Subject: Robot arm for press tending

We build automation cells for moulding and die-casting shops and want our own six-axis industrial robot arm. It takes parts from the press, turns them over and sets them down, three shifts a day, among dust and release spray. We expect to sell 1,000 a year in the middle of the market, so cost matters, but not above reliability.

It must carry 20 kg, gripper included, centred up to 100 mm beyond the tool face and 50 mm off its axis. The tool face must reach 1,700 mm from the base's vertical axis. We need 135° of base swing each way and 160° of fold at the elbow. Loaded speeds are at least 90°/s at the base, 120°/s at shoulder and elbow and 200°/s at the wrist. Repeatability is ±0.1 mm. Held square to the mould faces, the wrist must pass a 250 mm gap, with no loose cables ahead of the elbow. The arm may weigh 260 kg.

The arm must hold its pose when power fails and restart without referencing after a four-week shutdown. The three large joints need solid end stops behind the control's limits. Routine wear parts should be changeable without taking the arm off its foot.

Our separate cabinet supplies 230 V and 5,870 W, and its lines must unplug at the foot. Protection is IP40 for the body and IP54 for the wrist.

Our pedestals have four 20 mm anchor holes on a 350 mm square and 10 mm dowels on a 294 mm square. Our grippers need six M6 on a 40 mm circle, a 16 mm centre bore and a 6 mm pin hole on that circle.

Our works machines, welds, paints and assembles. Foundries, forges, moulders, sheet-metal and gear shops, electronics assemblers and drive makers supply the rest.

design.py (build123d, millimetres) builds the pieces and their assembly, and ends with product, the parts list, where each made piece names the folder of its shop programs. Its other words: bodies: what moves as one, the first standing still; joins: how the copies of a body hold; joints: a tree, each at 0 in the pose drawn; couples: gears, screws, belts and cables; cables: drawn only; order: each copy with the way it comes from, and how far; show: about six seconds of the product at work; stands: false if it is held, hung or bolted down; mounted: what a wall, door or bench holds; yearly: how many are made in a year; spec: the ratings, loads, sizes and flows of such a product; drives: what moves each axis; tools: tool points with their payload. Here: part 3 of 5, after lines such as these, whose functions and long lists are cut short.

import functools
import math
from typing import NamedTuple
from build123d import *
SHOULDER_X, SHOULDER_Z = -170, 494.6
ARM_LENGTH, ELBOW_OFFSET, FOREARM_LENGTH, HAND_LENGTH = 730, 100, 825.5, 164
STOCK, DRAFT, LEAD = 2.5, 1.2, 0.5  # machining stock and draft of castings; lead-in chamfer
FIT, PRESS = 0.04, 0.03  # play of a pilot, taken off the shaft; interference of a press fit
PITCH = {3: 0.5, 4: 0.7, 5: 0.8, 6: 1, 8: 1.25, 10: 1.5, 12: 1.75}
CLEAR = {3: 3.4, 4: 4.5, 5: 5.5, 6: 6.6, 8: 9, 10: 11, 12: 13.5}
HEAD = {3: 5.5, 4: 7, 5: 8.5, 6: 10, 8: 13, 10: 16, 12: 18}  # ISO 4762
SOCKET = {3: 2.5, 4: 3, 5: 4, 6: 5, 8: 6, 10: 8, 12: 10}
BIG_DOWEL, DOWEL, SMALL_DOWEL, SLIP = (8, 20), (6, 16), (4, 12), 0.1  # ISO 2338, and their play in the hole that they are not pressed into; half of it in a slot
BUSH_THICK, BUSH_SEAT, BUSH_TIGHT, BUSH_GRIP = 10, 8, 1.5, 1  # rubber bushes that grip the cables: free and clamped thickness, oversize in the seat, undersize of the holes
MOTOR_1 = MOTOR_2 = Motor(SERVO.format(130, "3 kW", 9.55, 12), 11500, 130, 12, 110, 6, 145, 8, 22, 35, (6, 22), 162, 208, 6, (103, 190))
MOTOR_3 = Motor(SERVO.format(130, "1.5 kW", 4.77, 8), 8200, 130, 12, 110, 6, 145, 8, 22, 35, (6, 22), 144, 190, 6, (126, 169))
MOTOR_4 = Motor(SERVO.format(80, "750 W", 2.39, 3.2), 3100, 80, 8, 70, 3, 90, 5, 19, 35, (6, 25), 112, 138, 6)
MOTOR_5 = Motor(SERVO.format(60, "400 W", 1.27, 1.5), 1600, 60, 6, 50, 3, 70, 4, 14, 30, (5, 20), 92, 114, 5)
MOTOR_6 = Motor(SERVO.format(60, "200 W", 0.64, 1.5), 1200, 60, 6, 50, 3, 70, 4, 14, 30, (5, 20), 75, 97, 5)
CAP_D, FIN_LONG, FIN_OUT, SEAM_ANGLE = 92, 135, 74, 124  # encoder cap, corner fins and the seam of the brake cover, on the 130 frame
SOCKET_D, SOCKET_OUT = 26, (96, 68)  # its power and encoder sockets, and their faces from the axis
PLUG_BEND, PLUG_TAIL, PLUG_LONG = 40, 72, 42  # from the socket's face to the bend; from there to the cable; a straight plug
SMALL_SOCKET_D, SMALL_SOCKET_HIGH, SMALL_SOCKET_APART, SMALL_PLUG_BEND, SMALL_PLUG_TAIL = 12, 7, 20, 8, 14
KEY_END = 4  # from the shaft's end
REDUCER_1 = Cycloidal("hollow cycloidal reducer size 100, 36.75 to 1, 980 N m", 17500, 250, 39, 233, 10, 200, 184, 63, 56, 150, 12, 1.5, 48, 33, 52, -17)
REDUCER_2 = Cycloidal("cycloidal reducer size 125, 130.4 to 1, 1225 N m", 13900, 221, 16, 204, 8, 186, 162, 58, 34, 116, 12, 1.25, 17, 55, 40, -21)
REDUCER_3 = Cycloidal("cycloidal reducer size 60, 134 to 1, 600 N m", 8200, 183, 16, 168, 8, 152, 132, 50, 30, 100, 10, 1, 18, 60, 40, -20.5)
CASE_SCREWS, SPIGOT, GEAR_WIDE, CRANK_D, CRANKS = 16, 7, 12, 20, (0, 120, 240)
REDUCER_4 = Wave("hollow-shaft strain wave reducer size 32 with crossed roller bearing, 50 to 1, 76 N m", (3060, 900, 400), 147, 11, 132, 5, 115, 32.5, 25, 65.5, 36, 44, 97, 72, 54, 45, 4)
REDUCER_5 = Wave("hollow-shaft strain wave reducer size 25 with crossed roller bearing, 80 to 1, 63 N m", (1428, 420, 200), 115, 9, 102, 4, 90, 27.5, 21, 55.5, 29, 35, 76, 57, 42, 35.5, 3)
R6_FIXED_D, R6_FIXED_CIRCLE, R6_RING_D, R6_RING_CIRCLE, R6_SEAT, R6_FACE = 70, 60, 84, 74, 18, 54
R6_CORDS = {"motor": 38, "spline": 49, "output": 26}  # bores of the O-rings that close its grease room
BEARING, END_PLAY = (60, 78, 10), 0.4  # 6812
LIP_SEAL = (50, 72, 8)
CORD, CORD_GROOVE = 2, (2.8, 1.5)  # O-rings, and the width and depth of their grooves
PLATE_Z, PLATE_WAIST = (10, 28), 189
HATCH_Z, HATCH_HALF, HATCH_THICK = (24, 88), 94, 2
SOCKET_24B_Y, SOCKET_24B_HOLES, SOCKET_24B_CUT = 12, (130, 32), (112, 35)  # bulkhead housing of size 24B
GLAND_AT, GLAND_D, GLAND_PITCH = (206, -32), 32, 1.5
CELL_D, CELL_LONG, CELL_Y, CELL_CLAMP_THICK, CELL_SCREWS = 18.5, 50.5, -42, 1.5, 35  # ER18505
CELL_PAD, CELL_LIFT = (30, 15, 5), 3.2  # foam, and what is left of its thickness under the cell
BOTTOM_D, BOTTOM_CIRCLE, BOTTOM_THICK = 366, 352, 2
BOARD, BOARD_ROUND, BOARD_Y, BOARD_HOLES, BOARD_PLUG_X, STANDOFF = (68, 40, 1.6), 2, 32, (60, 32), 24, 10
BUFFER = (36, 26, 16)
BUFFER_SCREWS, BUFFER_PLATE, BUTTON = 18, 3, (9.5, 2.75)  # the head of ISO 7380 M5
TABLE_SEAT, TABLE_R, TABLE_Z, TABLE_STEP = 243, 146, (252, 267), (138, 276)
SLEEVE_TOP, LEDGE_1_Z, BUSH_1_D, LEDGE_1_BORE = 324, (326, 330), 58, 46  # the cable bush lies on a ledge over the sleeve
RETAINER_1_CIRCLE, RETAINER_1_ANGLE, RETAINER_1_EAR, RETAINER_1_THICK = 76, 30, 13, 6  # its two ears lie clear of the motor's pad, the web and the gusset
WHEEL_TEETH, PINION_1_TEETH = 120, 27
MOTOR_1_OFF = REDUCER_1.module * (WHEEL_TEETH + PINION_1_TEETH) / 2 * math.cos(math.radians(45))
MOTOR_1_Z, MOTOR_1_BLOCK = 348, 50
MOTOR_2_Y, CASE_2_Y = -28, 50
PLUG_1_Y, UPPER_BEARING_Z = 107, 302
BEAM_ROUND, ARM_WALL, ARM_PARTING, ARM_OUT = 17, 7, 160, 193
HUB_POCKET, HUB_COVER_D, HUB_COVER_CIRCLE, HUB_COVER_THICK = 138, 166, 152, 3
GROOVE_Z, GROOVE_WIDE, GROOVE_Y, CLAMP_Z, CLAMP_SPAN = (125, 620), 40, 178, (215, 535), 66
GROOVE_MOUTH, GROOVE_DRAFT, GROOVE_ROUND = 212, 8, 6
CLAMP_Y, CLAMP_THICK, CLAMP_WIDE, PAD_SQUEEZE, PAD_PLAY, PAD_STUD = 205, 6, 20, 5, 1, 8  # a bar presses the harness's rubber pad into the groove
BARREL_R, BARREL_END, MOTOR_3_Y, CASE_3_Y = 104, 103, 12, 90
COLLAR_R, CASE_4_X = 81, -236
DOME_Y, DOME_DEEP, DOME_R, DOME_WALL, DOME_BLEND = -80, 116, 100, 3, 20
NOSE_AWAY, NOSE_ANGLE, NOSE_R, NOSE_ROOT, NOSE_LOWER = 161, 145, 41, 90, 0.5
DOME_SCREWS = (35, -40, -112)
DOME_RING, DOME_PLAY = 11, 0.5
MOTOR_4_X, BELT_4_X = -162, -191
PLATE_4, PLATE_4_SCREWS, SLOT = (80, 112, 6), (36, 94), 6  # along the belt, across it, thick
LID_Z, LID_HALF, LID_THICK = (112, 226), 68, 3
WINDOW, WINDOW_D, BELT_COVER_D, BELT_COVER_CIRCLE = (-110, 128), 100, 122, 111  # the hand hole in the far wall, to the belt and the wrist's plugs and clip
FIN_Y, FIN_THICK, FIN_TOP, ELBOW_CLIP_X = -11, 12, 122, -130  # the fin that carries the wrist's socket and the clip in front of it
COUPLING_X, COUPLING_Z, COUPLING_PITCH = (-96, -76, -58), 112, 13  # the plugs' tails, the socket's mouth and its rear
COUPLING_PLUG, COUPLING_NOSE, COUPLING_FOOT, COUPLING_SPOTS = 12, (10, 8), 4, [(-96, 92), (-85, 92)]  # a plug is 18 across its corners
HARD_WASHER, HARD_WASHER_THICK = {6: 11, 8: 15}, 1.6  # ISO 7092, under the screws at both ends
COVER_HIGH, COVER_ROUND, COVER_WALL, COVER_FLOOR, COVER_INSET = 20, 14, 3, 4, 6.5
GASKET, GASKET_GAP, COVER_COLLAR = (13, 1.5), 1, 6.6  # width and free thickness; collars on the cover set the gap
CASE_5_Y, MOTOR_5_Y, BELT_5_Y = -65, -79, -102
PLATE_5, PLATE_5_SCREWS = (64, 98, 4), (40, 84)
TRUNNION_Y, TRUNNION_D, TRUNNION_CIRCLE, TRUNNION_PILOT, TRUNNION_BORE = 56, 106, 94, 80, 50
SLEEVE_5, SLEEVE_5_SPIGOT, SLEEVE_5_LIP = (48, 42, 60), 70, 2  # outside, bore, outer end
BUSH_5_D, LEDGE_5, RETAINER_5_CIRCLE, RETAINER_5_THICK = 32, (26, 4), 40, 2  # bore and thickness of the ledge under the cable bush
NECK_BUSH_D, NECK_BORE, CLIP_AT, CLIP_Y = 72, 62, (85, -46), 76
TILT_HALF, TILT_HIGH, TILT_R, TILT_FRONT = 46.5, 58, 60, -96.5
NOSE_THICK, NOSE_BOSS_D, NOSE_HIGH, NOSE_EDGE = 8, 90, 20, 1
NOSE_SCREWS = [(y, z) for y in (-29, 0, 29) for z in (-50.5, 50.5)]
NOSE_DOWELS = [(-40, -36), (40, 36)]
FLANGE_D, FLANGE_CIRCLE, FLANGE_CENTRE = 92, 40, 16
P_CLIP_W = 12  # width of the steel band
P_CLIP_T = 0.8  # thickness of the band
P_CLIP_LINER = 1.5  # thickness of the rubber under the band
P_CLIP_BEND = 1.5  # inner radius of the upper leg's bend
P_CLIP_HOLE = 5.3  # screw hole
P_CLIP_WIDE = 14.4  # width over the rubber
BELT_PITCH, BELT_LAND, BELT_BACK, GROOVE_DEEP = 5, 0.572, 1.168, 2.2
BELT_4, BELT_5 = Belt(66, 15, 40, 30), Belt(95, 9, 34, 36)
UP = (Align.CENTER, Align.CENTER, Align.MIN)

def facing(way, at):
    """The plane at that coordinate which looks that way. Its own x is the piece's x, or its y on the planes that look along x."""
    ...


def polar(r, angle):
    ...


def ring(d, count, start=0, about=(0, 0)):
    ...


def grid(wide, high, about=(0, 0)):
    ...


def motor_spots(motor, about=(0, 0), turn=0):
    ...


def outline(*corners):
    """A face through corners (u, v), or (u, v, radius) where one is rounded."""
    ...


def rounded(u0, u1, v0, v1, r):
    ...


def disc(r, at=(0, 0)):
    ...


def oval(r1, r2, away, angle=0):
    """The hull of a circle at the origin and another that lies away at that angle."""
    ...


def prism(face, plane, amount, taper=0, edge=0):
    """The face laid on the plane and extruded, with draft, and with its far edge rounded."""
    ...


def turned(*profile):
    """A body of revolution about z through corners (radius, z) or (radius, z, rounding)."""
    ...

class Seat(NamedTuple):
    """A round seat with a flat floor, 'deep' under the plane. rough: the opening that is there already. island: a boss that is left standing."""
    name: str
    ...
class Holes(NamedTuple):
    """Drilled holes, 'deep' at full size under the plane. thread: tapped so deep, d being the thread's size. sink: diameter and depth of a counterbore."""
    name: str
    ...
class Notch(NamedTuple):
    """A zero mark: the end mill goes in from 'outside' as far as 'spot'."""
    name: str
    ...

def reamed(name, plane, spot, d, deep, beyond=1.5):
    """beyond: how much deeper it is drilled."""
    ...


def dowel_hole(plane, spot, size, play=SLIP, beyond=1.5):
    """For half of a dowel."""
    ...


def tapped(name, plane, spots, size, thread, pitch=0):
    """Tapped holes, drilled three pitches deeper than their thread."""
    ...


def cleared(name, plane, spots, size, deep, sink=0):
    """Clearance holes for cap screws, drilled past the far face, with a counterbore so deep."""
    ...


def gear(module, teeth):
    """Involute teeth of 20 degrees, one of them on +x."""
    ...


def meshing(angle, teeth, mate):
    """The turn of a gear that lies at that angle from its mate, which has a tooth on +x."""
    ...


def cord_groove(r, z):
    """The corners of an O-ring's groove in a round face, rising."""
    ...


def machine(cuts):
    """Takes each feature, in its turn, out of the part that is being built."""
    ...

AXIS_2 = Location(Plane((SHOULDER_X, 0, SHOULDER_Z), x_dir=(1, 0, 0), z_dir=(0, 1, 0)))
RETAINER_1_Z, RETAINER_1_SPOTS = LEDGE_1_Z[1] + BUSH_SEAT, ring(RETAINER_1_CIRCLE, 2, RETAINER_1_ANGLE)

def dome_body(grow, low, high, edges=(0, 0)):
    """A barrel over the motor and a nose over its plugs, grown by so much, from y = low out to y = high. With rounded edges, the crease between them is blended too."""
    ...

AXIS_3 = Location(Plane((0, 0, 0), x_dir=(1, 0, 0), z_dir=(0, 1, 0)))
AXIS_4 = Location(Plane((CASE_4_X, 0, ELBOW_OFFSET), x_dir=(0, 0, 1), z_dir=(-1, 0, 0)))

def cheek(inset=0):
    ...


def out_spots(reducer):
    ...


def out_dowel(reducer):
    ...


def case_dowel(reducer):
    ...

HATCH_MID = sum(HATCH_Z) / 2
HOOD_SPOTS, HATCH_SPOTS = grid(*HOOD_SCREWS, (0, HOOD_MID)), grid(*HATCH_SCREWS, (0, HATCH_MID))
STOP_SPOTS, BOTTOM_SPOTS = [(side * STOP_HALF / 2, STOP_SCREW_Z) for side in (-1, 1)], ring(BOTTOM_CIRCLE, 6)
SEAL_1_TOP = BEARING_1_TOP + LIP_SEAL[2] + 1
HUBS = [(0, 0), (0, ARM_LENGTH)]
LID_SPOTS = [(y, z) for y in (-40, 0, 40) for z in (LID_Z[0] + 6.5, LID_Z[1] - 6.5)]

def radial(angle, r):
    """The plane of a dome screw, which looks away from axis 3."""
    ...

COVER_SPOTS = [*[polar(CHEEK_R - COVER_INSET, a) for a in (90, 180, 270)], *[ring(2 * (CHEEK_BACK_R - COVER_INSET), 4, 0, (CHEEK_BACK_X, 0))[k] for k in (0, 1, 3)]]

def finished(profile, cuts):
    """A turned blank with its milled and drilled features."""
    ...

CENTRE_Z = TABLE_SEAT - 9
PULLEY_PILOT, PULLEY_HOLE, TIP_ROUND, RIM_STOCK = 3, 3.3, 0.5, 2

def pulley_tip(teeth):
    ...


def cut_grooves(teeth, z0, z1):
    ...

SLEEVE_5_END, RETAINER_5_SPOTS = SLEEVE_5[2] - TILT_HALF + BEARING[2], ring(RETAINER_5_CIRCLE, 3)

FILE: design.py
SINK_4 = 4.5
R6_FIXED_SPOTS, R6_RING_SPOTS = ring(R6_FIXED_CIRCLE, 8, 22.5), ring(R6_RING_CIRCLE, 12, 15)


def nose_cuts():
    """Along axis 6 from the tilt body's face; x is upright."""
    back, front, boss = facing("-Z", 0), facing("+Z", NOSE_THICK), facing("+Z", NOSE_HIGH)
    floor = MOTOR_6.pilot_high + CORD_GROOVE[1]
    return {"-Z": [Seat("O-ring seat", back, R6_CORDS["motor"] + 2 * CORD, floor), Seat("motor pilot", back, MOTOR_6.pilot, MOTOR_6.pilot_high + 0.3, rough=R6_CORDS["motor"], lead=LEAD),
                   Seat("way of the shaft", back.offset(-floor), 30, R6_SEAT + 1 - floor),
                   tapped("motor screws", back, motor_spots(MOTOR_6), MOTOR_6.screw, 8), cleared("reducer screws", back, R6_FIXED_SPOTS, 4, R6_SEAT, SINK_4),
                   Holes("dowels", back, [(z, y) for y, z in NOSE_DOWELS], SMALL_DOWEL[0] + SLIP, NOSE_THICK + 2, reamed=NOSE_THICK + 0.5)],
            "+Z": [Seat("reducer pilot", boss, R6_FIXED_D, NOSE_HIGH - R6_SEAT, rough=30, lead=LEAD), cleared("plate screws", front, [(z, y) for y, z in NOSE_SCREWS], 4, NOSE_THICK, SINK_4),
                   dowel_hole(facing("+Z", R6_SEAT), (R6_FIXED_CIRCLE / 2, 0), SMALL_DOWEL), Notch("zero mark", boss, (NOSE_BOSS_D / 2, 0), (NOSE_BOSS_D / 2 + 4, 0))]}


def nose_outline():
    return rounded(-TILT_HIGH, TILT_HIGH, -TILT_HALF, TILT_HALF, 8)


def make_nose_plate():
    with BuildPart() as plate:
        with BuildSketch():
            add(nose_outline())
        extrude(amount=NOSE_THICK)
        chamfer(plate.edges().group_by(Axis.Z)[-1], NOSE_EDGE)
        Cylinder(NOSE_BOSS_D / 2, NOSE_HIGH, align=UP)
        for setup in nose_cuts().values():
            machine(setup)
    return plate.part


FLANGE_FACE, FLANGE_PIN = HAND_LENGTH + TILT_FRONT, polar(FLANGE_CIRCLE / 2, 0)


def flange_profile():
    r, pilot, rim = FLANGE_D / 2, R6_RING_D / 2, NOSE_HIGH + 1
    return [(0, R6_FACE), (pilot, R6_FACE), (pilot, R6_FACE - 5), (pilot + LEAD, R6_FACE - 6), (pilot + LEAD, rim), (r - LEAD, rim), (r, rim + LEAD), (r, FLANGE_FACE - 2), (r - 2, FLANGE_FACE), (0, FLANGE_FACE)]


def flange_cuts():
    face, thick = facing("+Z", FLANGE_FACE), FLANGE_FACE - R6_FACE
    return {"+Z": [Seat("centre", face, FLANGE_CENTRE, 8, lead=LEAD), tapped("tool screws", face, ring(FLANGE_CIRCLE, 6, 30), 6, 8.5), reamed("pin hole", face, FLANGE_PIN, 6, 7),
                   cleared("reducer screws", face, R6_RING_SPOTS, 4, thick, SINK_4)],
            "-Z": [dowel_hole(facing("-Z", R6_FACE), (R6_RING_CIRCLE / 2, 0), SMALL_DOWEL), Notch("zero mark", facing("-Z", NOSE_HIGH + 1), (FLANGE_D / 2, 0), (FLANGE_D / 2 + 4, 0))]}


def make_tool_flange():
    return finished(flange_profile(), [cut for setup in flange_cuts().values() for cut in setup])


# ================================================================ sheet pieces
def sheet(face, thick, holes, cuts=()):
    """A flat piece on z = 0, less its holes."""
    with BuildPart() as part:
        with BuildSketch():
            add(face)
            add(holes, mode=Mode.SUBTRACT)
        extrude(amount=thick)
        machine(cuts)
    return part.part


def clearance(size, spots):
    return [disc(CLEAR[size] / 2, spot) for spot in spots]


def slots(spots):
    return [Pos(x - SLOT / 2, y) * oval(CLEAR[5] / 2, CLEAR[5] / 2, SLOT) for x, y in spots]


def motor_plate_flat(motor, sizes, screws):
    long, wide, thick = sizes
    return rounded(-long / 2, long / 2, -wide / 2, wide / 2, 8), thick, [disc(motor.pilot / 2 + 0.15), *slots(grid(*screws))]


def motor_plate_cuts(motor, sizes):
    return [tapped("motor screws", facing("+Z", sizes[2]), motor_spots(motor), motor.screw, sizes[2] + 2 * PITCH[motor.screw])]


def make_axis_4_motor_plate():
    return sheet(*motor_plate_flat(MOTOR_4, PLATE_4, PLATE_4_SCREWS), motor_plate_cuts(MOTOR_4, PLATE_4))


def make_axis_5_motor_plate():
    return sheet(*motor_plate_flat(MOTOR_5, PLATE_5, PLATE_5_SCREWS), motor_plate_cuts(MOTOR_5, PLATE_5))


def bottom_flat():
    return disc(BOTTOM_D / 2), BOTTOM_THICK, clearance(5, BOTTOM_SPOTS)


def make_bottom_cover():
    return sheet(*bottom_flat())


def buffer_outline():
    long, wide, _ = BUFFER
    return rounded(-long / 2, long / 2, -wide / 2, wide / 2, 3)


def buffer_plate_flat():
    return buffer_outline(), BUFFER_PLATE, clearance(5, ring(BUFFER_SCREWS, 2))


def make_buffer_plate():
    return sheet(*buffer_plate_flat())


GASKET_HOLE = COVER_COLLAR + 0.2


def make_wrist_gasket():
    return sheet(cheek(), GASKET[1], [cheek(GASKET[0]), *[disc(GASKET_HOLE / 2, spot) for spot in COVER_SPOTS]])


def hub_cover_flat():
    return disc(HUB_COVER_D / 2), HUB_COVER_THICK, clearance(5, ring(HUB_COVER_CIRCLE, 4, 45))


def make_hub_cover():
    return sheet(*hub_cover_flat())


def lid_flat():
    low, high = LID_Z
    return outline((-LID_HALF, low, 14), (LID_HALF, low, 14), (LID_HALF, high, 25), (-LID_HALF, high, 25)), LID_THICK, clearance(4, LID_SPOTS)


def make_elbow_lid():
    return sheet(*lid_flat())


def belt_cover_flat():
    return disc(BELT_COVER_D / 2), LID_THICK, clearance(4, ring(BELT_COVER_CIRCLE, 4, 45))


def make_belt_cover():
    return sheet(*belt_cover_flat())


BOARD_SPOTS, CELL_SPOTS = grid(*BOARD_HOLES, (BOARD_Y, HATCH_MID)), [(CELL_Y, HATCH_MID + side * CELL_SCREWS / 2) for side in (-1, 1)]
CLINCH_D = 4.2  # shank of self-clinching nuts and standoffs M3


def hatch_flat():
    return rounded(-HATCH_HALF, HATCH_HALF, *HATCH_Z, 6), HATCH_THICK, [*clearance(4, HATCH_SPOTS), *clearance(3, CELL_SPOTS)]


def hatch_cuts():
    return [Holes("standoffs", facing("+Z", HATCH_THICK), BOARD_SPOTS, CLINCH_D, HATCH_THICK + 1)]


def make_battery_cover():
    return sheet(*hatch_flat(), hatch_cuts())


class Strap(NamedTuple):
    """A hat-shaped strap along x: its feet stand on z = 0, and its crown is 'rise' higher. 'crown' is measured over the middle of its legs."""
    long: float
    wide: float
    thick: float
    crown: float
    rise: float
    span: float


CELL_CLAMP = Strap(CELL_SCREWS + 11, 24, CELL_CLAMP_THICK, CELL_D + CELL_CLAMP_THICK + 1, CELL_D + CELL_LIFT, CELL_SCREWS)


def strap(s, hole):
    """Bent with an inner radius of one thickness."""
    t, inner, outer = s.thick, (s.crown - s.thick) / 2, (s.crown + s.thick) / 2
    half = [(inner, s.rise, t), (inner, 0, 2 * t), (s.long / 2, 0), (s.long / 2, t), (outer, t, t), (outer, s.rise + t, 2 * t)]
    with BuildPart() as part:
        with BuildSketch(Plane.XZ):
            add(outline(*half, *[(-c[0], *c[1:]) for c in half[::-1]]))
        extrude(amount=s.wide / 2, both=True)
        with Locations((-s.span / 2, 0, t), (s.span / 2, 0, t)):
            Hole(hole / 2, t)
    return part.part


def harness_clamp_flat():
    half = CLAMP_SPAN / 2 + 10
    return rounded(-half, half, -CLAMP_WIDE / 2, CLAMP_WIDE / 2, 5), CLAMP_THICK, [*clearance(5, ring(CLAMP_SPAN, 2)), disc(PAD_STUD / 2 + 0.1)]


def make_harness_clamp():
    return sheet(*harness_clamp_flat())


def make_cell_clamp():
    return strap(CELL_CLAMP, CLINCH_D)


def make_battery_board():
    return sheet(rounded(-BOARD[0] / 2, BOARD[0] / 2, -BOARD[1] / 2, BOARD[1] / 2, BOARD_ROUND), BOARD[2], [disc(1.6, spot) for spot in grid(*BOARD_HOLES)])


POWER_D, ENCODER_D = {1: 11, 2: 11, 3: 9, 4: 7, 5: 7, 6: 7}, 6
UPPER = [(3, 0), (4, 0), (4, 1), (5, 0), (6, 1), (6, 0), (5, 1), (3, 1)]  # the cables to the elbow: axis, and 0 for power or 1 for the encoder
ROUND_BUNDLE, BUNDLE_Y = dict(zip(UPPER, [(0, 0), *ring(18.4, 7)])), 6
IN_GROOVE = dict(zip(UPPER, [(4.5, 9), (13.5, 19), (4.5, 19), (-4.5, 19), (-13.5, 19), (-13.5, 9), (-5, 9), (14, 9)]))  # across the lower arm's groove, and over its floor
IN_SLEEVE = {(1, 0): (6.5, -12), (1, 1): (14.5, -6), (2, 0): (-6.5, -12), (2, 1): (-14.5, -6), **{line: (a, b + BUNDLE_Y) for line, (a, b) in ROUND_BUNDLE.items()}}
IN_FOREARM = {(5, 0): (5, -5), (5, 1): (-5, -5), (6, 0): (-5, 5), (6, 1): (5, 5)}  # up and across

IN_TRUNNION = {(6, 0): (4, -5), (6, 1): (4, 3.5)}  # back and up


def cable_d(axis, which):
    return ENCODER_D if which else POWER_D[axis]


def gripping(cables):
    """Holes in rubber, each a size under its cable. A knife slits the rubber to each hole, which is not drawn"""
    return [disc((cable_d(*line) - BUSH_GRIP) / 2, spot) for line, spot in cables.items()]


def bush_flat(d, cables):
    """At its free size. Its bore, and the retainer or spigot that presses its rim onto a ledge, close it on the cables."""
    return disc((d + BUSH_TIGHT) / 2), BUSH_THICK, gripping(cables)


BUSHES = {"Turret bush": (BUSH_1_D, IN_SLEEVE), "Neck bush": (NECK_BUSH_D, IN_FOREARM), "Wrist bush": (BUSH_5_D, IN_TRUNNION)}


def make_turret_bush():
    return sheet(*bush_flat(*BUSHES["Turret bush"]))


def make_neck_bush():
    return sheet(*bush_flat(*BUSHES["Neck bush"]))


def make_wrist_bush():
    return sheet(*bush_flat(*BUSHES["Wrist bush"]))


def turret_retainer_flat():
    """A ring that enters the bush's bore, with two ears."""
    with BuildSketch(mode=Mode.PRIVATE) as flat:
        Circle(BUSH_1_D / 2 - 0.5)
        SlotCenterToCenter(RETAINER_1_CIRCLE, RETAINER_1_EAR, RETAINER_1_ANGLE)
    return flat.sketch.face(), RETAINER_1_THICK, [disc(LEDGE_1_BORE / 2), *clearance(5, RETAINER_1_SPOTS)]


def make_turret_retainer():
    return sheet(*turret_retainer_flat())


def wrist_retainer_flat():
    return disc(SLEEVE_5[0] / 2), RETAINER_5_THICK, [disc(LEDGE_5[0] / 2), *clearance(3, RETAINER_5_SPOTS)]


def make_wrist_retainer():
    return sheet(*wrist_retainer_flat())


# ================================================================ moulded pieces
def make_stop_buffer():
    """80 Shore A, vulcanised onto its steel plate, which button heads clamp. It gives 10 before they are reached; the drives' peak torques press it in 9."""
    with BuildPart() as buffer:
        add(prism(buffer_outline(), facing("+Z", BUFFER_PLATE), BUFFER[2] - BUFFER_PLATE, 2, 1.5))
        with Locations([(x, y, BUFFER[2]) for x, y in ring(BUFFER_SCREWS, 2)]):
            Hole(BUTTON[0] / 2 + 0.5)
    return buffer.part


def pad_outline():
    """The section of the groove, from its floor, at the pad's free height."""
    low, high = -PAD_SQUEEZE / 2, CLAMP_Y - GROOVE_Y + PAD_SQUEEZE / 2
    half = lambda v: GROOVE_WIDE / 2 + 4 - PAD_PLAY - (GROOVE_MOUTH - GROOVE_Y - v) * math.tan(math.radians(GROOVE_DRAFT))
    return outline((-half(low), low, GROOVE_ROUND + 2), (half(low), low, GROOVE_ROUND + 2), (half(high), high, 3), (-half(high), high, 3))


def make_harness_pad():
    """60 Shore A. The clamp presses it from 32 to 27, so that it grips each cable and holds it clear of the casting and the steel. A stud in the clamp's hole keeps it from creeping."""
    with BuildPart() as pad:
        add(sheet(pad_outline(), CLAMP_WIDE, gripping(IN_GROOVE)))
        add(prism(disc(PAD_STUD / 2, (0, CLAMP_WIDE / 2)), facing("-Y", CLAMP_Y - GROOVE_Y), -CLAMP_THICK, 0, 1.5))
    return pad.part


WELL_D = HEAD[4] + 1


@functools.cache
def cover_skins():
    """The wrist cover's outside with its screw wells, and the room under it."""
    rim = facing("+Z", GASKET_GAP)
    with BuildPart() as outside:
        add(prism(cheek(), rim, COVER_HIGH - GASKET_GAP, 2, COVER_ROUND))
        add([prism(disc(COVER_COLLAR / 2, spot), rim, -GASKET_GAP, 2) for spot in COVER_SPOTS])
        add([prism(disc(WELL_D / 2, spot), facing("+Z", COVER_FLOOR), COVER_HIGH, -1) for spot in COVER_SPOTS], mode=Mode.SUBTRACT)
        add([prism(disc(CLEAR[4] / 2, spot), facing("+Z", 0), COVER_FLOOR, -1) for spot in COVER_SPOTS], mode=Mode.SUBTRACT)
    with BuildPart() as room:
        add(prism(cheek(COVER_WALL), rim, COVER_HIGH - GASKET_GAP - COVER_WALL, 2, COVER_ROUND - COVER_WALL))
        add([prism(disc(WELL_D / 2 + 2, spot), Plane.XY, COVER_HIGH, -1) for spot in COVER_SPOTS], mode=Mode.SUBTRACT)
    return outside.part, room.part


def make_wrist_cover():
    outside, room = cover_skins()
    with BuildPart() as cover:
        add(outside)
        add(room, mode=Mode.SUBTRACT)
    return cover.part


@functools.cache
def dome_skins():
    return dome_body(0, DOME_Y, DOME_Y - DOME_DEEP, (14, 32)), dome_body(-DOME_WALL, DOME_Y, DOME_Y - DOME_DEEP + DOME_WALL, (14 - DOME_WALL, 32 - DOME_WALL))


DOME_HEADS = DOME_R - (DOME_RING - HEAD[4]) / 2 * math.tan(math.radians(2))


def dome_cuts():
    return [cleared("dome screw", radial(a, DOME_R), [(0, 0)], 4, DOME_WALL + 0.5) for a in DOME_SCREWS]


def make_elbow_dome():
    outside, room = dome_skins()
    with BuildPart() as dome:
        add(outside)
        add(room, mode=Mode.SUBTRACT)
        machine(dome_cuts())
    return dome.part


MOTOR_CORD_Z, CASE_CORD_Z, GLAND_BORE, SEALING_RING, SPRING_WASHER = 2.5, -3, 27, 1, 1.6
TIED, TIE_BEHIND = (-17.5, 18.5, -15.5, 14), 24  # the bundle behind the main connector, and the tie from the panel's face


def tube(inner, outer, z0, z1):
    return turned((inner, z0), (outer, z0), (outer, z1), (inner, z1))


def revolved(*profile):
    with BuildPart() as part:
        add(turned(*profile))
    return part.part


def bores(plane, spots, d, deep):
    """Takes plain holes out of the part that is being built."""
    machine([Seat("", plane, d, deep, spots)])


def dowel_bore(plane, spot, size, play=-PRESS):
    bores(plane, [spot], size[0] + play, size[1] / 2 + 0.5)


def face_groove(plane, bore):
    """For an O-ring of that bore."""
    wide, deep = CORD_GROOVE
    machine([Seat("", plane, bore + CORD + wide, deep, island=bore + CORD - wide)])


def hexagon_socket(z, flats, deep):
    with BuildSketch(Plane.XY.offset(z), mode=Mode.PRIVATE) as sketch:
        RegularPolygon(flats / 2, 6, major_radius=False)
    extrude(sketch.sketch, -deep, mode=Mode.SUBTRACT)


def key_face(motor, tight=0):
    """A parallel key to DIN 6885 A, seen from above its keyway."""
    wide, long = motor.key
    return Pos(0, motor.shaft_long - KEY_END - long + wide / 2) * oval((wide - tight) / 2, (wide - tight) / 2, long - wide, 90)


def key_floor(motor):
    return facing("+X", motor.shaft / 2 - motor.key[0] / 2 - 0.5)


def key_top(motor):
    return (motor.shaft + motor.key[0]) / 2 - 0.5


def parallel_key(motor):
    with BuildPart() as key:
        add(prism(key_face(motor), key_floor(motor), motor.key[0]))
    return key.part


def keyway(motor, z0, z1):
    add(prism(Pos(key_top(motor) / 2 + 0.15, 0) * Face.make_rect(key_top(motor) + 0.3, motor.key[0]), facing("+Z", z0), z1 - z0), mode=Mode.SUBTRACT)


class Inside(NamedTuple):
    """The rooms of a servo motor."""
    bore: float
    rotor: float
    journal: float
    race: float
    wide: float
    stack: tuple
    wall: float
    cap: float


def inside(m):
    wide, wall = round(m.shaft * 0.6), -round(m.body * 0.7)
    bore = m.square / 2 - (6 if m.sockets else 4)
    return Inside(bore, round(bore * 0.6), m.shaft / 2 + 1.5, m.shaft + 4, wide, (wall + 6, -wide - 8), wall, CAP_D / 2 if m.sockets else m.square / 2 - 2)


def motor_case(m):
    i, half, pilot = inside(m), m.square / 2, (m.pilot - FIT) / 2
    with BuildPart() as case:
        with BuildSketch():
            Rectangle(m.square, m.square)
            Circle(m.circle / 2 + 1.25 * m.screw, mode=Mode.INTERSECT)
        extrude(amount=-m.flange)
        if m.sockets:
            add(turned((0, -m.flange), (half - 1, -m.flange), (half - 1, -m.body, 4), (i.cap, -m.body), (i.cap, -m.length, 3), (0, -m.length)))
            with BuildSketch(Plane.XY.offset(-m.flange)):  # a pair of ribs beside each screw
                with PolarLocations(half, 4, 45):
                    with Locations((0, -12.5), (0, 12.5)):
                        RectangleRounded(2 * (FIN_OUT - half), 10, 1.5)
            extrude(amount=m.flange - FIN_LONG * m.body / MOTOR_1.body)
            add(prism(disc(0.75, polar(half - 1, SEAM_ANGLE)), facing("+Z", -m.body), m.body * (1 - FIN_LONG / MOTOR_1.body) - 1), mode=Mode.SUBTRACT)
            add([prism(disc(SOCKET_D / 2, (0, -z)), facing("+X", 30), out - 30) for z, out in zip(m.sockets, SOCKET_OUT)])
            add(turned((0, 0), (pilot, 0), *cord_groove(pilot, MOTOR_CORD_Z), (pilot, m.pilot_high - LEAD), (pilot - LEAD, m.pilot_high), (0, m.pilot_high)))
        else:
            with BuildSketch(Plane.XY.offset(-m.flange)):
                Rectangle(m.square, m.square)
                with PolarLocations(m.circle / 2 + 10, 4, 45):
                    RectangleRounded(20 + HEAD[m.screw] + 1, 40, 3, mode=Mode.SUBTRACT)
            extrude(amount=m.flange - m.body)
            add(turned((0, -m.body), (i.cap, -m.body), (i.cap, -m.length, 2), (0, -m.length)))
            add([prism(disc(SMALL_SOCKET_D / 2, (side * SMALL_SOCKET_APART / 2, 0)), facing("+Z", -m.length), -SMALL_SOCKET_HIGH) for side in (-1, 1)])
            add(turned((0, 0), (pilot, 0), (pilot, m.pilot_high - LEAD), (pilot - LEAD, m.pilot_high), (0, m.pilot_high)))
        bores(Plane.XY, motor_spots(m), CLEAR[m.screw], m.flange)
        add(turned((0, m.pilot_high), (i.journal + 0.2, m.pilot_high), (i.journal + 0.2, 0), (i.race, 0), (i.race, -i.wide), (i.bore, -i.wide), (i.bore, i.wall), (i.race, i.wall), (i.race, i.wall - i.wide), (i.bore, i.wall - i.wide),
                   (i.bore, 3 - m.body), (i.journal + 1, 3 - m.body), (i.journal + 1, -m.body), (i.cap - 3, -m.body), (i.cap - 3, 3 - m.length), (0, 3 - m.length)), mode=Mode.SUBTRACT)
    return case.part


def brake_disc_z(m):
    return inside(m).wall - inside(m).wide - 4


def motor_rotor(m):
    i, r, brake = inside(m), m.shaft / 2, brake_disc_z(m)
    with BuildPart() as rotor:
        add(turned((0, m.shaft_long), (r - LEAD, m.shaft_long), (r, m.shaft_long - LEAD), (r, m.pilot_high), (i.journal, m.pilot_high), (i.journal, i.stack[1]), (i.rotor, i.stack[1]), (i.rotor, i.stack[0]), (i.journal, i.stack[0]),
                   (i.journal, brake + 1), (i.bore * 0.7, brake + 1), (i.bore * 0.7, brake - 1), (i.journal, brake - 1), (i.journal, -m.body), (4, -m.body), (4, -m.body - 10), (0, -m.body - 10)))
        add(prism(key_face(m, PRESS), key_floor(m), m.key[0]), mode=Mode.SUBTRACT)
        bores(facing("+Z", m.shaft_long), [(0, 0)], m.end_screw, 3 * m.end_screw)
    return rotor.part


def motor_stator(m):
    i = inside(m)
    (rear, front), gap, coil = i.stack, i.rotor + 0.5, i.bore - 4
    return revolved((gap, rear), (gap + 1, rear), (gap + 1, rear - 5, 2), (coil, rear - 5, 2), (coil, rear), (i.bore, rear), (i.bore, front), (coil, front), (coil, front + 5, 2), (gap + 1, front + 5, 2), (gap + 1, front), (gap, front))


def closed_bearing(inner, outer, wide):
    """A bearing within a bought unit, drawn as one ring."""
    a, b = inner + 3, outer - 3
    return revolved((inner, 0), (a, 0), (a, 0.6), (b, 0.6), (b, 0), (outer, 0), (outer, wide), (b, wide), (b, wide - 0.6), (a, wide - 0.6), (a, wide), (inner, wide))


def motor_bearing(m):
    i = inside(m)
    return closed_bearing(i.journal + FIT / 2, i.race, i.wide)


def motor_brake(m):
    i, z = inside(m), brake_disc_z(m)
    hole, slot = i.journal + 1, i.bore * 0.7 + 1
    return revolved((hole, 3 - m.body), (i.bore, 3 - m.body), (i.bore, z + 3.5), (hole, z + 3.5), (hole, z + 1.2), (slot, z + 1.2), (slot, z - 1.2), (hole, z - 1.2))


def motor_encoder(m):
    return revolved((4.1, -m.body - 0.5), (i := inside(m).journal + 2, -m.body - 0.5), (i, -m.body), (22, -m.body), (22, -m.body - 16), (0, -m.body - 16), (0, -m.body - 11), (4.1, -m.body - 11))


def motor_plug(angled):
    """A round screw plug, from the face of its socket."""
    r, far = SOCKET_D / 2, PLUG_BEND if angled else PLUG_LONG - 14
    with BuildPart() as plug:
        add(turned((r, -10), (r + 4, -10, 1), (r + 4, 12, 1), (r + 1.5, 12), (r + 1.5, far), (0, far), (0, 0), (r, 0)))
        if angled:
            with Locations((0, 0, far)):
                Sphere(r + 2.5)
            add(facing("-Y", 0).location * Pos(0, far) * turned((0, 0), (r + 1.5, 0), (r + 1.5, 22), (r + 2.5, 22), (r + 2.5, 36, 2), (9, 38), (9, 46), (7, 46), (6.5, PLUG_TAIL), (0, PLUG_TAIL)))
        else:
            add(turned((0, far), (10, far), (7, PLUG_LONG), (0, PLUG_LONG)))
    return plug.part


def small_plug():
    """An angled M12 plug, from the face of its socket."""
    r = SMALL_SOCKET_D / 2
    with BuildPart() as plug:
        add(turned((r, -6), (r + 2, -6), (r + 2, 2), (r, 2), (r, SMALL_PLUG_BEND + 5.5, 3), (0, SMALL_PLUG_BEND + 5.5), (0, 0), (r, 0)))
        add(facing("-Y", 0).location * Pos(0, SMALL_PLUG_BEND) * turned((0, 0), (5, 0), (4.5, SMALL_PLUG_TAIL), (0, SMALL_PLUG_TAIL)))
    return plug.part


def motor_pulley(motor, belt, middle):
    """HTD 5M, flanged, with a hub toward the motor; from the motor's flange."""
    tip, z0, z1, hub = pulley_tip(belt.driver), middle - belt.wide / 2 - 1, middle + belt.wide / 2 + 1, key_top(motor) + 6
    with BuildPart() as pulley:
        add(turned((motor.shaft / 2 + 0.01, z0 - 11.5), (hub, z0 - 11.5), (hub, z0 - 1), (tip + 3, z0 - 1), (tip + 3, z0), (tip + RIM_STOCK, z0), (tip + RIM_STOCK, z1), (tip + 3, z1), (tip + 3, z1 + 1), (motor.shaft / 2 + 0.01, z1 + 1)))
        cut_grooves(belt.driver, z0, z1)
        keyway(motor, z0 - 12, z1 + 2)
        bores(facing("+X", hub), [(0, z0 - 6)], 5, 6)
    return pulley.part


def timing_belt(belt):
    """Drawn to the land between its teeth"""
    (r1, r2), c = belt.radii, belt.centres
    with BuildPart() as band:
        with BuildSketch():
            add(oval(r1 + BELT_BACK, r2 + BELT_BACK, c))
            add(oval(r1 - BELT_LAND, r2 - BELT_LAND, c), mode=Mode.SUBTRACT)
        extrude(amount=belt.wide / 2, both=True)
    return band.part


def carrier_z(c):
    """The carrier's face on the input side."""
    return c.gear_z + GEAR_WIDE + 3


def crank_spots(c):
    return [polar(c.module * (c.sun + c.planet) / 2, a) for a in CRANKS]


def cycloidal_case(c):
    r, pilot, z, top = c.carrier / 2, (c.body - FIT) / 2, carrier_z(c), c.long - 5
    rim = c.module * (c.sun / 2 + c.planet + 1) + 0.8  # just outside the crank gears
    with BuildPart() as case:
        add(turned((r + 4, z + 6), (rim, z + 6), (rim, -SPIGOT), (pilot - 1, -SPIGOT), (pilot, 1 - SPIGOT), *cord_groove(pilot, CASE_CORD_Z), (pilot, 0), (c.outside / 2, 0), (c.outside / 2, c.flange - 1), (c.outside / 2 - 1, c.flange), (pilot, c.flange), (pilot, top), (r + 4, top),
                   (r + 4, z + 37), (r - 1, z + 37), (r - 1, z + 15), (r + 4, z + 15)))
        bores(facing("+Z", c.flange), ring(c.circle, CASE_SCREWS), CLEAR[c.screw], c.flange)
        dowel_bore(facing("-Z", 0), case_dowel(c), DOWEL)
    return case.part


def pillars(c, grow=0):
    return [Rot(0, 0, a + 60) * Pos(c.out_circle / 2 - 8, 0) * rounded(-12 - grow, 12 + grow, -17 - grow, 17 + grow, 8 + grow) for a in CRANKS]


def face_cord_r(c):
    return c.bore / 2 + 8


def cycloidal_carrier(c):
    r, pilot, z, bore, (wide, deep), cord = c.carrier / 2 - 8 - FIT / 2, (c.carrier - FIT) / 2, carrier_z(c), c.bore / 2, CORD_GROOVE, face_cord_r(c)
    with BuildPart() as carrier:
        add(turned((bore, z), (r + 3, z), (r + 3, z + 6), (r, z + 6), (r, z + 16), (bore, z + 16)))
        add(turned((bore, z + 36), (r, z + 36), (r, z + 46), (pilot, z + 46), (pilot, c.long - LEAD), (pilot - LEAD, c.long), (cord + wide / 2, c.long), (cord + wide / 2, c.long - deep), (cord - wide / 2, c.long - deep),
                   (cord - wide / 2, c.long), (bore, c.long)))
        add([prism(face, facing("+Z", z + 16), 20) for face in pillars(c)])
        bores(facing("-Z", z), crank_spots(c), CRANK_D + FIT, 46)
        bores(facing("+Z", c.long), out_spots(c), c.out_screw, 19)
        dowel_bore(facing("+Z", c.long), out_dowel(c), BIG_DOWEL, -PRESS if c is REDUCER_1 else SLIP)
        if c is REDUCER_1:  # the seat of the centre gear's bearing
            bores(facing("-Z", z), [(0, 0)], BEARING[1], TABLE_SEAT - CENTRE_Z - z)
            bores(facing("-Z", z), [(0, 0)], BEARING[1] - 5, TABLE_SEAT - CENTRE_Z - z + 1)
    return carrier.part


def cycloid_disc(c):
    """Drawn to the roots of its lobes, in the middle of its orbit"""
    return sheet(disc(c.carrier / 2 - 1.5), 9.5, [disc(c.bore / 2), *[disc(CRANK_D / 2 + FIT / 2, spot) for spot in crank_spots(c)], *pillars(c, 1.5)])


def crank(c):
    with BuildPart() as shaft:
        add(prism(gear(c.module, c.planet), facing("+Z", c.gear_z), GEAR_WIDE))
        add(tube(0, CRANK_D / 2, c.gear_z - 1, carrier_z(c) + 45.9))
        add(tube(0, CRANK_D / 2 + 3, c.gear_z + GEAR_WIDE, carrier_z(c) - 0.1))
    return shaft.part


def main_bearing(c):
    return closed_bearing(c.carrier / 2 - 8, c.carrier / 2 + 4, 9)


def centre_bearing():
    """The floating bearing of the centre gear, with its running play drawn at its bore"""
    return closed_bearing(BEARING[0] / 2 + 0.08, BEARING[1] / 2, BEARING[2])


def reducer_seal(c):
    r, top = c.carrier / 2, c.long - 5.5
    return revolved((r, top - 3), (r + 1, top - 3.5), (r + 2, top - 1.5), (r + 3, top - 1.5), (r + 3, top - 4), (r + 4, top - 4), (r + 4, top), (r + 1, top))


def wave_input_z(w):
    return w.out_z + 1 - w.long


def wave_housing(w):
    pilot, top, recess, shaft = (w.body - FIT) / 2, w.out_z - 4, w.out_d / 2 + 0.05, w.shaft / 2 + 0.05
    with BuildPart() as housing:
        add(turned((shaft, -w.depth), (pilot - 1, -w.depth), (pilot, 1 - w.depth), (pilot, 0), (w.outside / 2, 0), (w.outside / 2, w.flange), (pilot, w.flange), (pilot, top - 1), (pilot - 1, top), (recess, top), (recess, 2), (shaft, 2)))
        bores(facing("+Z", w.flange), ring(w.circle, 12, 15), CLEAR[w.screw], w.flange)
        bores(facing("+Z", w.flange), [(w.circle / 2, 0)], SMALL_DOWEL[0] - PRESS, w.flange)
    return housing.part


def wave_output(w):
    r, shaft = (w.out_d - FIT) / 2, w.shaft / 2 + 0.05
    with BuildPart() as output:
        add(turned((shaft, 2.1), (r, 2.1), (r, w.out_z - LEAD), (r - LEAD, w.out_z), (shaft, w.out_z)))
        bores(facing("+Z", w.out_z), ring(w.out_circle, 12), w.screw, 1.5 * w.screw)
        dowel_bore(facing("+Z", w.out_z), out_dowel(w), SMALL_DOWEL, SLIP)
    return output.part


def wave_shaft(w):
    low, hub = wave_input_z(w), (w.in_d - FIT) / 2
    with BuildPart() as shaft:
        add(turned((w.bore / 2, low), (hub - LEAD, low), (hub, low + LEAD), (hub, -w.depth - 0.1), (w.shaft / 2, -w.depth - 0.1), (w.shaft / 2, w.out_z + 1), (w.bore / 2, w.out_z + 1)))
        bores(facing("-Z", low), ring(w.in_circle, 6), w.in_screw, 6)
    return shaft.part


def hat_spline():
    r = (R6_FIXED_D - FIT) / 2
    with BuildPart() as spline:
        add(turned((23, R6_SEAT), (r - LEAD, R6_SEAT), (r, R6_SEAT + LEAD), (r, R6_SEAT + 9), (32, R6_SEAT + 9), (32, 44), (23, 44)))
        bores(facing("-Z", R6_SEAT), R6_FIXED_SPOTS, 4, 8)
        dowel_bore(facing("-Z", R6_SEAT), (R6_FIXED_CIRCLE / 2, 0), SMALL_DOWEL)
        face_groove(facing("-Z", R6_SEAT), R6_CORDS["spline"])
    return spline.part


def hat_output():
    r = (R6_RING_D - FIT) / 2
    with BuildPart() as output:
        add(turned((6, R6_FACE), (r - LEAD, R6_FACE), (r, R6_FACE - LEAD), (r, R6_SEAT + 9.5), (32.05, R6_SEAT + 9.5), (32.05, 44.1), (22.9, 44.1), (22.9, R6_SEAT + 2), (22.5, R6_SEAT + 2), (22.5, 44.1), (6, 44.1)))
        bores(facing("+Z", R6_FACE), R6_RING_SPOTS, 4, 9)
        dowel_bore(facing("+Z", R6_FACE), (R6_RING_CIRCLE / 2, 0), SMALL_DOWEL)
        face_groove(facing("+Z", R6_FACE), R6_CORDS["output"])
    return output.part


WAVE_WEB = 4


def wave_generator():
    end, bore = MOTOR_6.shaft_long, MOTOR_6.shaft / 2 + 0.01
    with BuildPart() as cam:
        add(turned((bore + LEAD, 10), (13, 10), (13, R6_SEAT + 3), (22.45, R6_SEAT + 3), (22.45, end), (13, end), (13, end + WAVE_WEB), (CLEAR[5] / 2, end + WAVE_WEB), (CLEAR[5] / 2, end), (bore, end), (bore, 10 + LEAD)))
        keyway(MOTOR_6, 9, end)
    return cam.part


BALL_D, BALLS, BALL_CIRCLE = 4.5, 28, sum(BEARING[:2]) / 2


def bearing_ring(inner, outer):
    with BuildPart() as race:
        with BuildSketch(Plane.XZ):
            with Locations(((inner + outer) / 4, BEARING[2] / 2)):
                Rectangle((outer - inner) / 2, BEARING[2])
            chamfer(vertices(), 0.4)
            with Locations((BALL_CIRCLE / 2, BEARING[2] / 2)):
                Circle(BALL_D * 0.52, mode=Mode.SUBTRACT)
        revolve(axis=Axis.Z)
    return race.part


def bearing_balls():
    with BuildPart() as balls:
        add(tube(BALL_CIRCLE / 2 - 0.8, BALL_CIRCLE / 2 + 0.8, 4.1, 7.7))
        with Locations((0, 0, BEARING[2] / 2)):
            with PolarLocations(BALL_CIRCLE / 2, BALLS):
                Sphere(BALL_D / 2)
    return balls.part


def bearing_seal():
    """Its lip rubs on the inner ring, and is drawn free."""
    lip, rim = BALL_CIRCLE / 2 - 0.3 * BALL_D - 0.3, BALL_CIRCLE / 2 + 0.3 * BALL_D + PRESS
    return revolved((lip, 0), (rim, 0), (rim, 1), (lip, 1))


def shaft_seal():
    r, outer, w = LIP_SEAL[0] / 2, LIP_SEAL[1] / 2 + PRESS, LIP_SEAL[2]
    return revolved((outer - 0.8, 0), (outer, 0.8), (outer, w - 0.8), (outer - 0.8, w), (outer - 3, w), (outer - 3, 2.2), (r + 2.4, 2.2), (r + 2.9, w - 1), (r + 1.8, w - 0.4), (r - 0.3, w * 0.72), (r + 1.6, 2.2), (r + 1.8, 0))


@functools.cache
def o_ring(bore):
    with BuildPart() as cord:
        Torus((bore + CORD) / 2, CORD / 2)
    return cord.part


@functools.cache
def cap_screw(size, long):  # ISO 4762
    r, head, tip = size / 2, HEAD[size] / 2, 0.12 * size
    with BuildPart() as screw:
        add(turned((0, -long), (r - tip, -long), (r, tip - long), (r, 0), (head, 0), (head, 0.9 * size), (head - 0.1 * size, size), (0, size)))
        hexagon_socket(size, SOCKET[size], 0.55 * size)
    return screw.part


@functools.cache
def button_screw(size, long):  # ISO 7380
    r, (head, high), tip = size / 2, BUTTON, 0.12 * size
    with BuildPart() as screw:
        with BuildSketch(Plane.XZ):
            with BuildLine():
                Polyline((0.2 * head, high), (0, high), (0, -long), (r - tip, -long), (r, tip - long), (r, 0), (head / 2, 0), (head / 2, 0.4))
                RadiusArc((head / 2, 0.4), (0.2 * head, high), -0.6 * head)
            make_face()
        revolve(axis=Axis.Z)
        hexagon_socket(high, 3, 1.6)
    return screw.part


def set_screw():  # ISO 4026 M5 x 6
    with BuildPart() as screw:
        add(turned((0, -6), (1.9, -6), (2.5, -5.4), (2.5, 0), (0, 0)))
        hexagon_socket(0, 2.5, 2.3)
    return screw.part


def grease_plug():  # DIN 908 M10 x 1
    with BuildPart() as plug:
        add(turned((0, -8), (4.3, -8), (5, -7.3), (5, 0), (7, 0), (7, 2.5), (6.5, 3), (0, 3)))
        hexagon_socket(3, 5, 5)
    return plug.part


def gland(flats, cables):
    """M32 x 1.5, from the face that it seats on. Its rubber insert, which the cap closes on the cables, is drawn as one with it"""
    with BuildPart() as body:
        add(turned((0, -10), (GLAND_D / 2 - 1, -10), (GLAND_D / 2, -9), (GLAND_D / 2, 0), (flats / 2 - 0.5, 0), (flats / 2 - 0.5, 30, 4), (0, 30)))
        with BuildSketch():
            RegularPolygon(flats / 2, 6, major_radius=False)
        extrude(amount=6)
        bores(facing("-Z", -10), [(0, 0)], GLAND_BORE, 28)
        for line, spot in cables.items():
            bores(facing("+Z", 30), [spot], cable_d(*line), 12)
    return body.part


def main_connector():
    """Bulkhead housing of size 24B with its inserts, locking pins and grip frame, from the panel's face."""
    wide, high = SOCKET_24B_CUT
    with BuildPart() as housing:
        add(prism(rounded(-70, 70, -21.5, 21.5, 4), Plane.XY, 4))
        add(prism(rounded(-58, 58, -21.5, 21.5, 5), Plane.XY, 28))
        add(prism(rounded(2 - wide / 2, wide / 2 - 2, 1 - high / 2, high / 2 - 1, 3), Plane.XY, -12))
        add(prism(rounded(TIED[0] + 8 - SOCKET_24B_Y, TIED[1] - 8 - SOCKET_24B_Y, TIED[2], TIED[2] + 1.5, 0.3), facing("+Z", -9), -TIE_BEHIND - 1))
        add(prism(rounded(TIED[0] - SOCKET_24B_Y, TIED[1] - SOCKET_24B_Y, TIED[2], TIED[2] + 1.5, 0.3), facing("+Z", -TIE_BEHIND - 4), -6))  # head of the tongue
        add(prism(rounded(-55, 55, -18.5, 18.5, 3), facing("+Z", 28), -8), mode=Mode.SUBTRACT)
        add([prism(disc(2.5, (x, 20)), facing("-Y", side * 21), -side * 5) for x in (-45, 45) for side in (-1, 1)])
        bores(facing("+Z", 20), [(x, y) for x in range(-50, 51, 9) for y in (-10, 0, 10)], 3, 6)
        bores(facing("+Z", 4), grid(*SOCKET_24B_HOLES), CLEAR[4], 4)
    return housing.part


def square(side, at=(0, 0)):
    return Pos(*at) * rounded(-side / 2, side / 2, -side / 2, side / 2, 1.5)


COUPLING_Y = FIN_Y + COUPLING_PITCH
IN_COUPLING = {line: (COUPLING_Y + math.copysign(COUPLING_PITCH / 2, side), COUPLING_Z + math.copysign(COUPLING_PITCH / 2, level)) for line, (level, side) in IN_FOREARM.items()}


def wrist_socket():
    """A block with a way for each of the four plugs, and a foot that reaches forward under them."""
    (tail, mouth, rear), (nose, deep) = COUPLING_X, COUPLING_NOSE
    with BuildPart() as socket:
        add(prism(square(2 * COUPLING_PITCH, (COUPLING_Y, COUPLING_Z)), facing("+X", mouth), rear - mouth))
        add(prism(rounded(tail - 5, rear, COUPLING_SPOTS[0][1] - 5, COUPLING_Z - COUPLING_PITCH, 2), facing("-Y", FIN_Y), -COUPLING_FOOT))
        add(prism(rounded(mouth, rear, COUPLING_SPOTS[0][1], COUPLING_Z, 2), facing("-Y", FIN_Y), -COUPLING_FOOT))
        add([prism(square(nose, spot), facing("+X", mouth), deep) for spot in IN_COUPLING.values()], mode=Mode.SUBTRACT)
        bores(facing("+Y", FIN_Y + COUPLING_FOOT), COUPLING_SPOTS, CLEAR[4], COUPLING_FOOT)
    return socket.part


def wrist_plug():
    """From the socket's mouth, with its nose toward +x. It passes the forearm's sleeve beside the other three cables."""
    (tail, mouth, _), (nose, deep) = COUPLING_X, COUPLING_NOSE
    with BuildPart() as plug:
        add(prism(square(COUPLING_PLUG), facing("+X", 0), tail - mouth))
        add(prism(square(nose - 0.1), facing("+X", 0), deep))
        with Locations((0, 0, COUPLING_PLUG / 2)):  # the latch's key
            Box(12, 4, 2, align=(Align.MAX, Align.CENTER, Align.MIN))
    return plug.part


CLIP_LEGS = 2 * P_CLIP_T + 0.2


def p_clip_band(clip):
    r, b = clip.d / 2 + P_CLIP_LINER + P_CLIP_T / 2, P_CLIP_BEND + P_CLIP_T / 2  # to the middle of the band: the loop, the upper leg's bend
    zl, zu = r + P_CLIP_T / 2, 1.5 * P_CLIP_T + 0.2
    fall = math.asin((zl - zu - b) / (r + b))
    xb = (r + b) * math.cos(fall)
    deg = math.degrees(fall)
    with BuildPart() as band:
        with BuildLine(Plane.XZ) as path:
            Line((clip.end, P_CLIP_T / 2), (0, P_CLIP_T / 2))
            CenterArc((0, zl), r, -90, -270 - deg)
            CenterArc((xb, zu + b), b, 180 - deg, 90 + deg)
            Line((xb, zu), (clip.end, zu))
        with BuildSketch(Plane(origin=(clip.end, 0, P_CLIP_T / 2), x_dir=(0, 1, 0), z_dir=(-1, 0, 0))):
            Rectangle(P_CLIP_W, P_CLIP_T)
        sweep(path=path.line)
        with Locations((clip.screw, 0)):
            Cylinder(P_CLIP_HOLE / 2, 10, mode=Mode.SUBTRACT)
        fillet(band.edges().filter_by(Axis.Z).group_by(Axis.X)[-1], 0.4 * P_CLIP_W)  # the legs' rounded ends
    return band.part


def p_clip_liner(clip):
    r = clip.d / 2 + P_CLIP_LINER  # the band's inside
    zl = r + P_CLIP_T
    with BuildPart() as liner:
        with BuildSketch(Plane.YZ) as channel:  # a channel that grips the band's edges
            with Locations((0, (P_CLIP_T + P_CLIP_LINER - 0.8) / 2)):
                Rectangle(P_CLIP_WIDE, P_CLIP_T + P_CLIP_LINER + 0.8)
            with Locations((0, P_CLIP_T / 2)):
                Rectangle(P_CLIP_W + 0.1, P_CLIP_T + 0.1, mode=Mode.SUBTRACT)
            with Locations((0, -0.5)):
                Rectangle(P_CLIP_W - 4, 1.2, mode=Mode.SUBTRACT)
        extrude(amount=clip.run)
        revolve(channel.sketch, axis=Axis((0, 0, zl), (0, 1, 0)), revolution_arc=clip.arc)
        split(bisect_by=Plane.XY)  # the screw presses the lips flat on the face below
    return liner.part


def cell():
    r, half = CELL_D / 2, CELL_LONG / 2
    return revolved((0, -half), (r, -half, 0.5), (r, half - 1.2, 0.5), (2.5, half - 1.2), (2.5, half), (0, half))


def earth_lug():
    return sheet(oval(6, 2.5, 16), 1, [disc(3.2)])


def washer():  # ISO 7089 M5
    return revolved((2.65, 0), (5, 0), (5, 1), (2.65, 1))


def hard_washer(size):  # ISO 7092
    bore, r = size / 2 + 0.2, HARD_WASHER[size] / 2
    return revolved((bore, 0), (r, 0), (r, HARD_WASHER_THICK), (bore, HARD_WASHER_THICK))


@functools.cache
def dowel(d, long):  # ISO 2338
    r, end = d / 2, d / 10
    return revolved((0, 0), (r - end, 0), (r, end), (r, long - end), (r - end, long), (0, long))


def standoff():
    return revolved((1.5, 0), (CLINCH_D / 2, 0), (CLINCH_D / 2, STANDOFF), (1.5, STANDOFF))


def clinch_nut():
    return revolved((1.5, -0.9), (CLINCH_D / 2, -0.9), (CLINCH_D / 2, 0), (3.15, 0), (3.15, 1.5), (1.5, 1.5))


def sealing_ring():  # DIN 7603
    return revolved((5.1, 0), (6.75, 0), (6.75, SEALING_RING), (5.1, SEALING_RING))


def spring_washer():  # DIN 127 M6, pressed flat
    return sheet(disc(5.9), SPRING_WASHER, [disc(3.05), rounded(2, 7, -0.2, 0.2, 0.1)])


def foam_pad(sizes):
    """Cut from self-adhesive tape, at its free thickness."""
    with BuildPart() as pad:
        Box(*sizes, align=UP)
    return pad.part


def cable_tie():
    """Round the bundle and the tongue of the connector's grip frame."""
    (y0, y1, z0, z1), wide, thick = TIED, 7.6, 1.6
    with BuildPart() as tie:
        with BuildSketch():
            add(rounded(y0 - thick, y1 + thick, z0 - thick, z1 + thick, 8 + thick))
            add(rounded(y0, y1, z0, z1, 8), mode=Mode.SUBTRACT)
        extrude(amount=wide / 2, both=True)
        with Locations((y1 + 3.8, 0)):
            Box(7.6, 11.8, 12)
    return tie.part


# ================================================================ places in the robot
ARM = Pos(SHOULDER_X, 0, SHOULDER_Z)
ELBOW = ARM * Pos(0, 0, ARM_LENGTH)
FOREARM = ELBOW * AXIS_4
WRIST = ELBOW * Pos(-FOREARM_LENGTH, 0, ELBOW_OFFSET)
HAND = WRIST * Location(Plane((TILT_FRONT, 0, 0), x_dir=(0, 0, 1), z_dir=(-1, 0, 0)))
HOME, FLIP = Location(), Rot(180, 0, 0)


def on(way, at):
    return facing(way, at).location


def up(z):
    return Pos(0, 0, z)


MOTORS = {1: MOTOR_1, 2: MOTOR_2, 3: MOTOR_3, 4: MOTOR_4, 5: MOTOR_5, 6: MOTOR_6}

REDUCERS = {1: REDUCER_1, 2: REDUCER_2, 3: REDUCER_3, 4: REDUCER_4, 5: REDUCER_5}
BELTS = {4: BELT_4, 5: BELT_5}
GEARBOX = {1: on("-Z", TABLE_SEAT), 2: AXIS_2 * up(CASE_2_Y), 3: ELBOW * AXIS_3 * up(CASE_3_Y), 4: FOREARM, 5: WRIST * on("+Y", CASE_5_Y), 6: HAND}
SEAT = {1: Pos(MOTOR_1_OFF, -MOTOR_1_OFF) * on("-Z", MOTOR_1_Z), 2: AXIS_2 * up(MOTOR_2_Y), 3: ELBOW * AXIS_3 * up(MOTOR_3_Y),
        4: FOREARM * Pos(BELT_4.centres, 0, CASE_4_X - MOTOR_4_X), 5: WRIST * Pos(BELT_5.centres, 0) * on("-Y", MOTOR_5_Y), 6: HAND}
MOTOR = {k: SEAT[k] * Rot(0, 0, turn) for k, turn in zip(SEAT, (0, 90, -NOSE_ANGLE, 90, -90, 0))}
ROTOR = {**SEAT, 1: SEAT[1] * Rot(0, 0, meshing(45, PINION_1_TEETH, WHEEL_TEETH))}
BELT_AT = {4: MOTOR_4_X - BELT_4_X, 5: MOTOR_5_Y - BELT_5_Y}  # from the motor's flange
PULLEY = {k: GEARBOX[k] * up(wave_input_z(REDUCERS[k])) * FLIP for k in BELTS}
TRUNNION = WRIST * on("+Y", TRUNNION_Y)
BEARINGS = [up(UPPER_BEARING_Z), WRIST * on("-Y", TILT_HALF)]
BEARING_SEALS = [at * up(z) for at in BEARINGS for z in (0.8, BEARING[2] - 1.8)]
LIP_SEAL_AT = on("-Z", SEAL_1_TOP)
BOTTOM = on("-Z", PLATE_Z[0])
HUB_COVERS = [ARM * Pos(0, 0, z) * on("+Y", ARM_OUT) for _, z in HUBS]
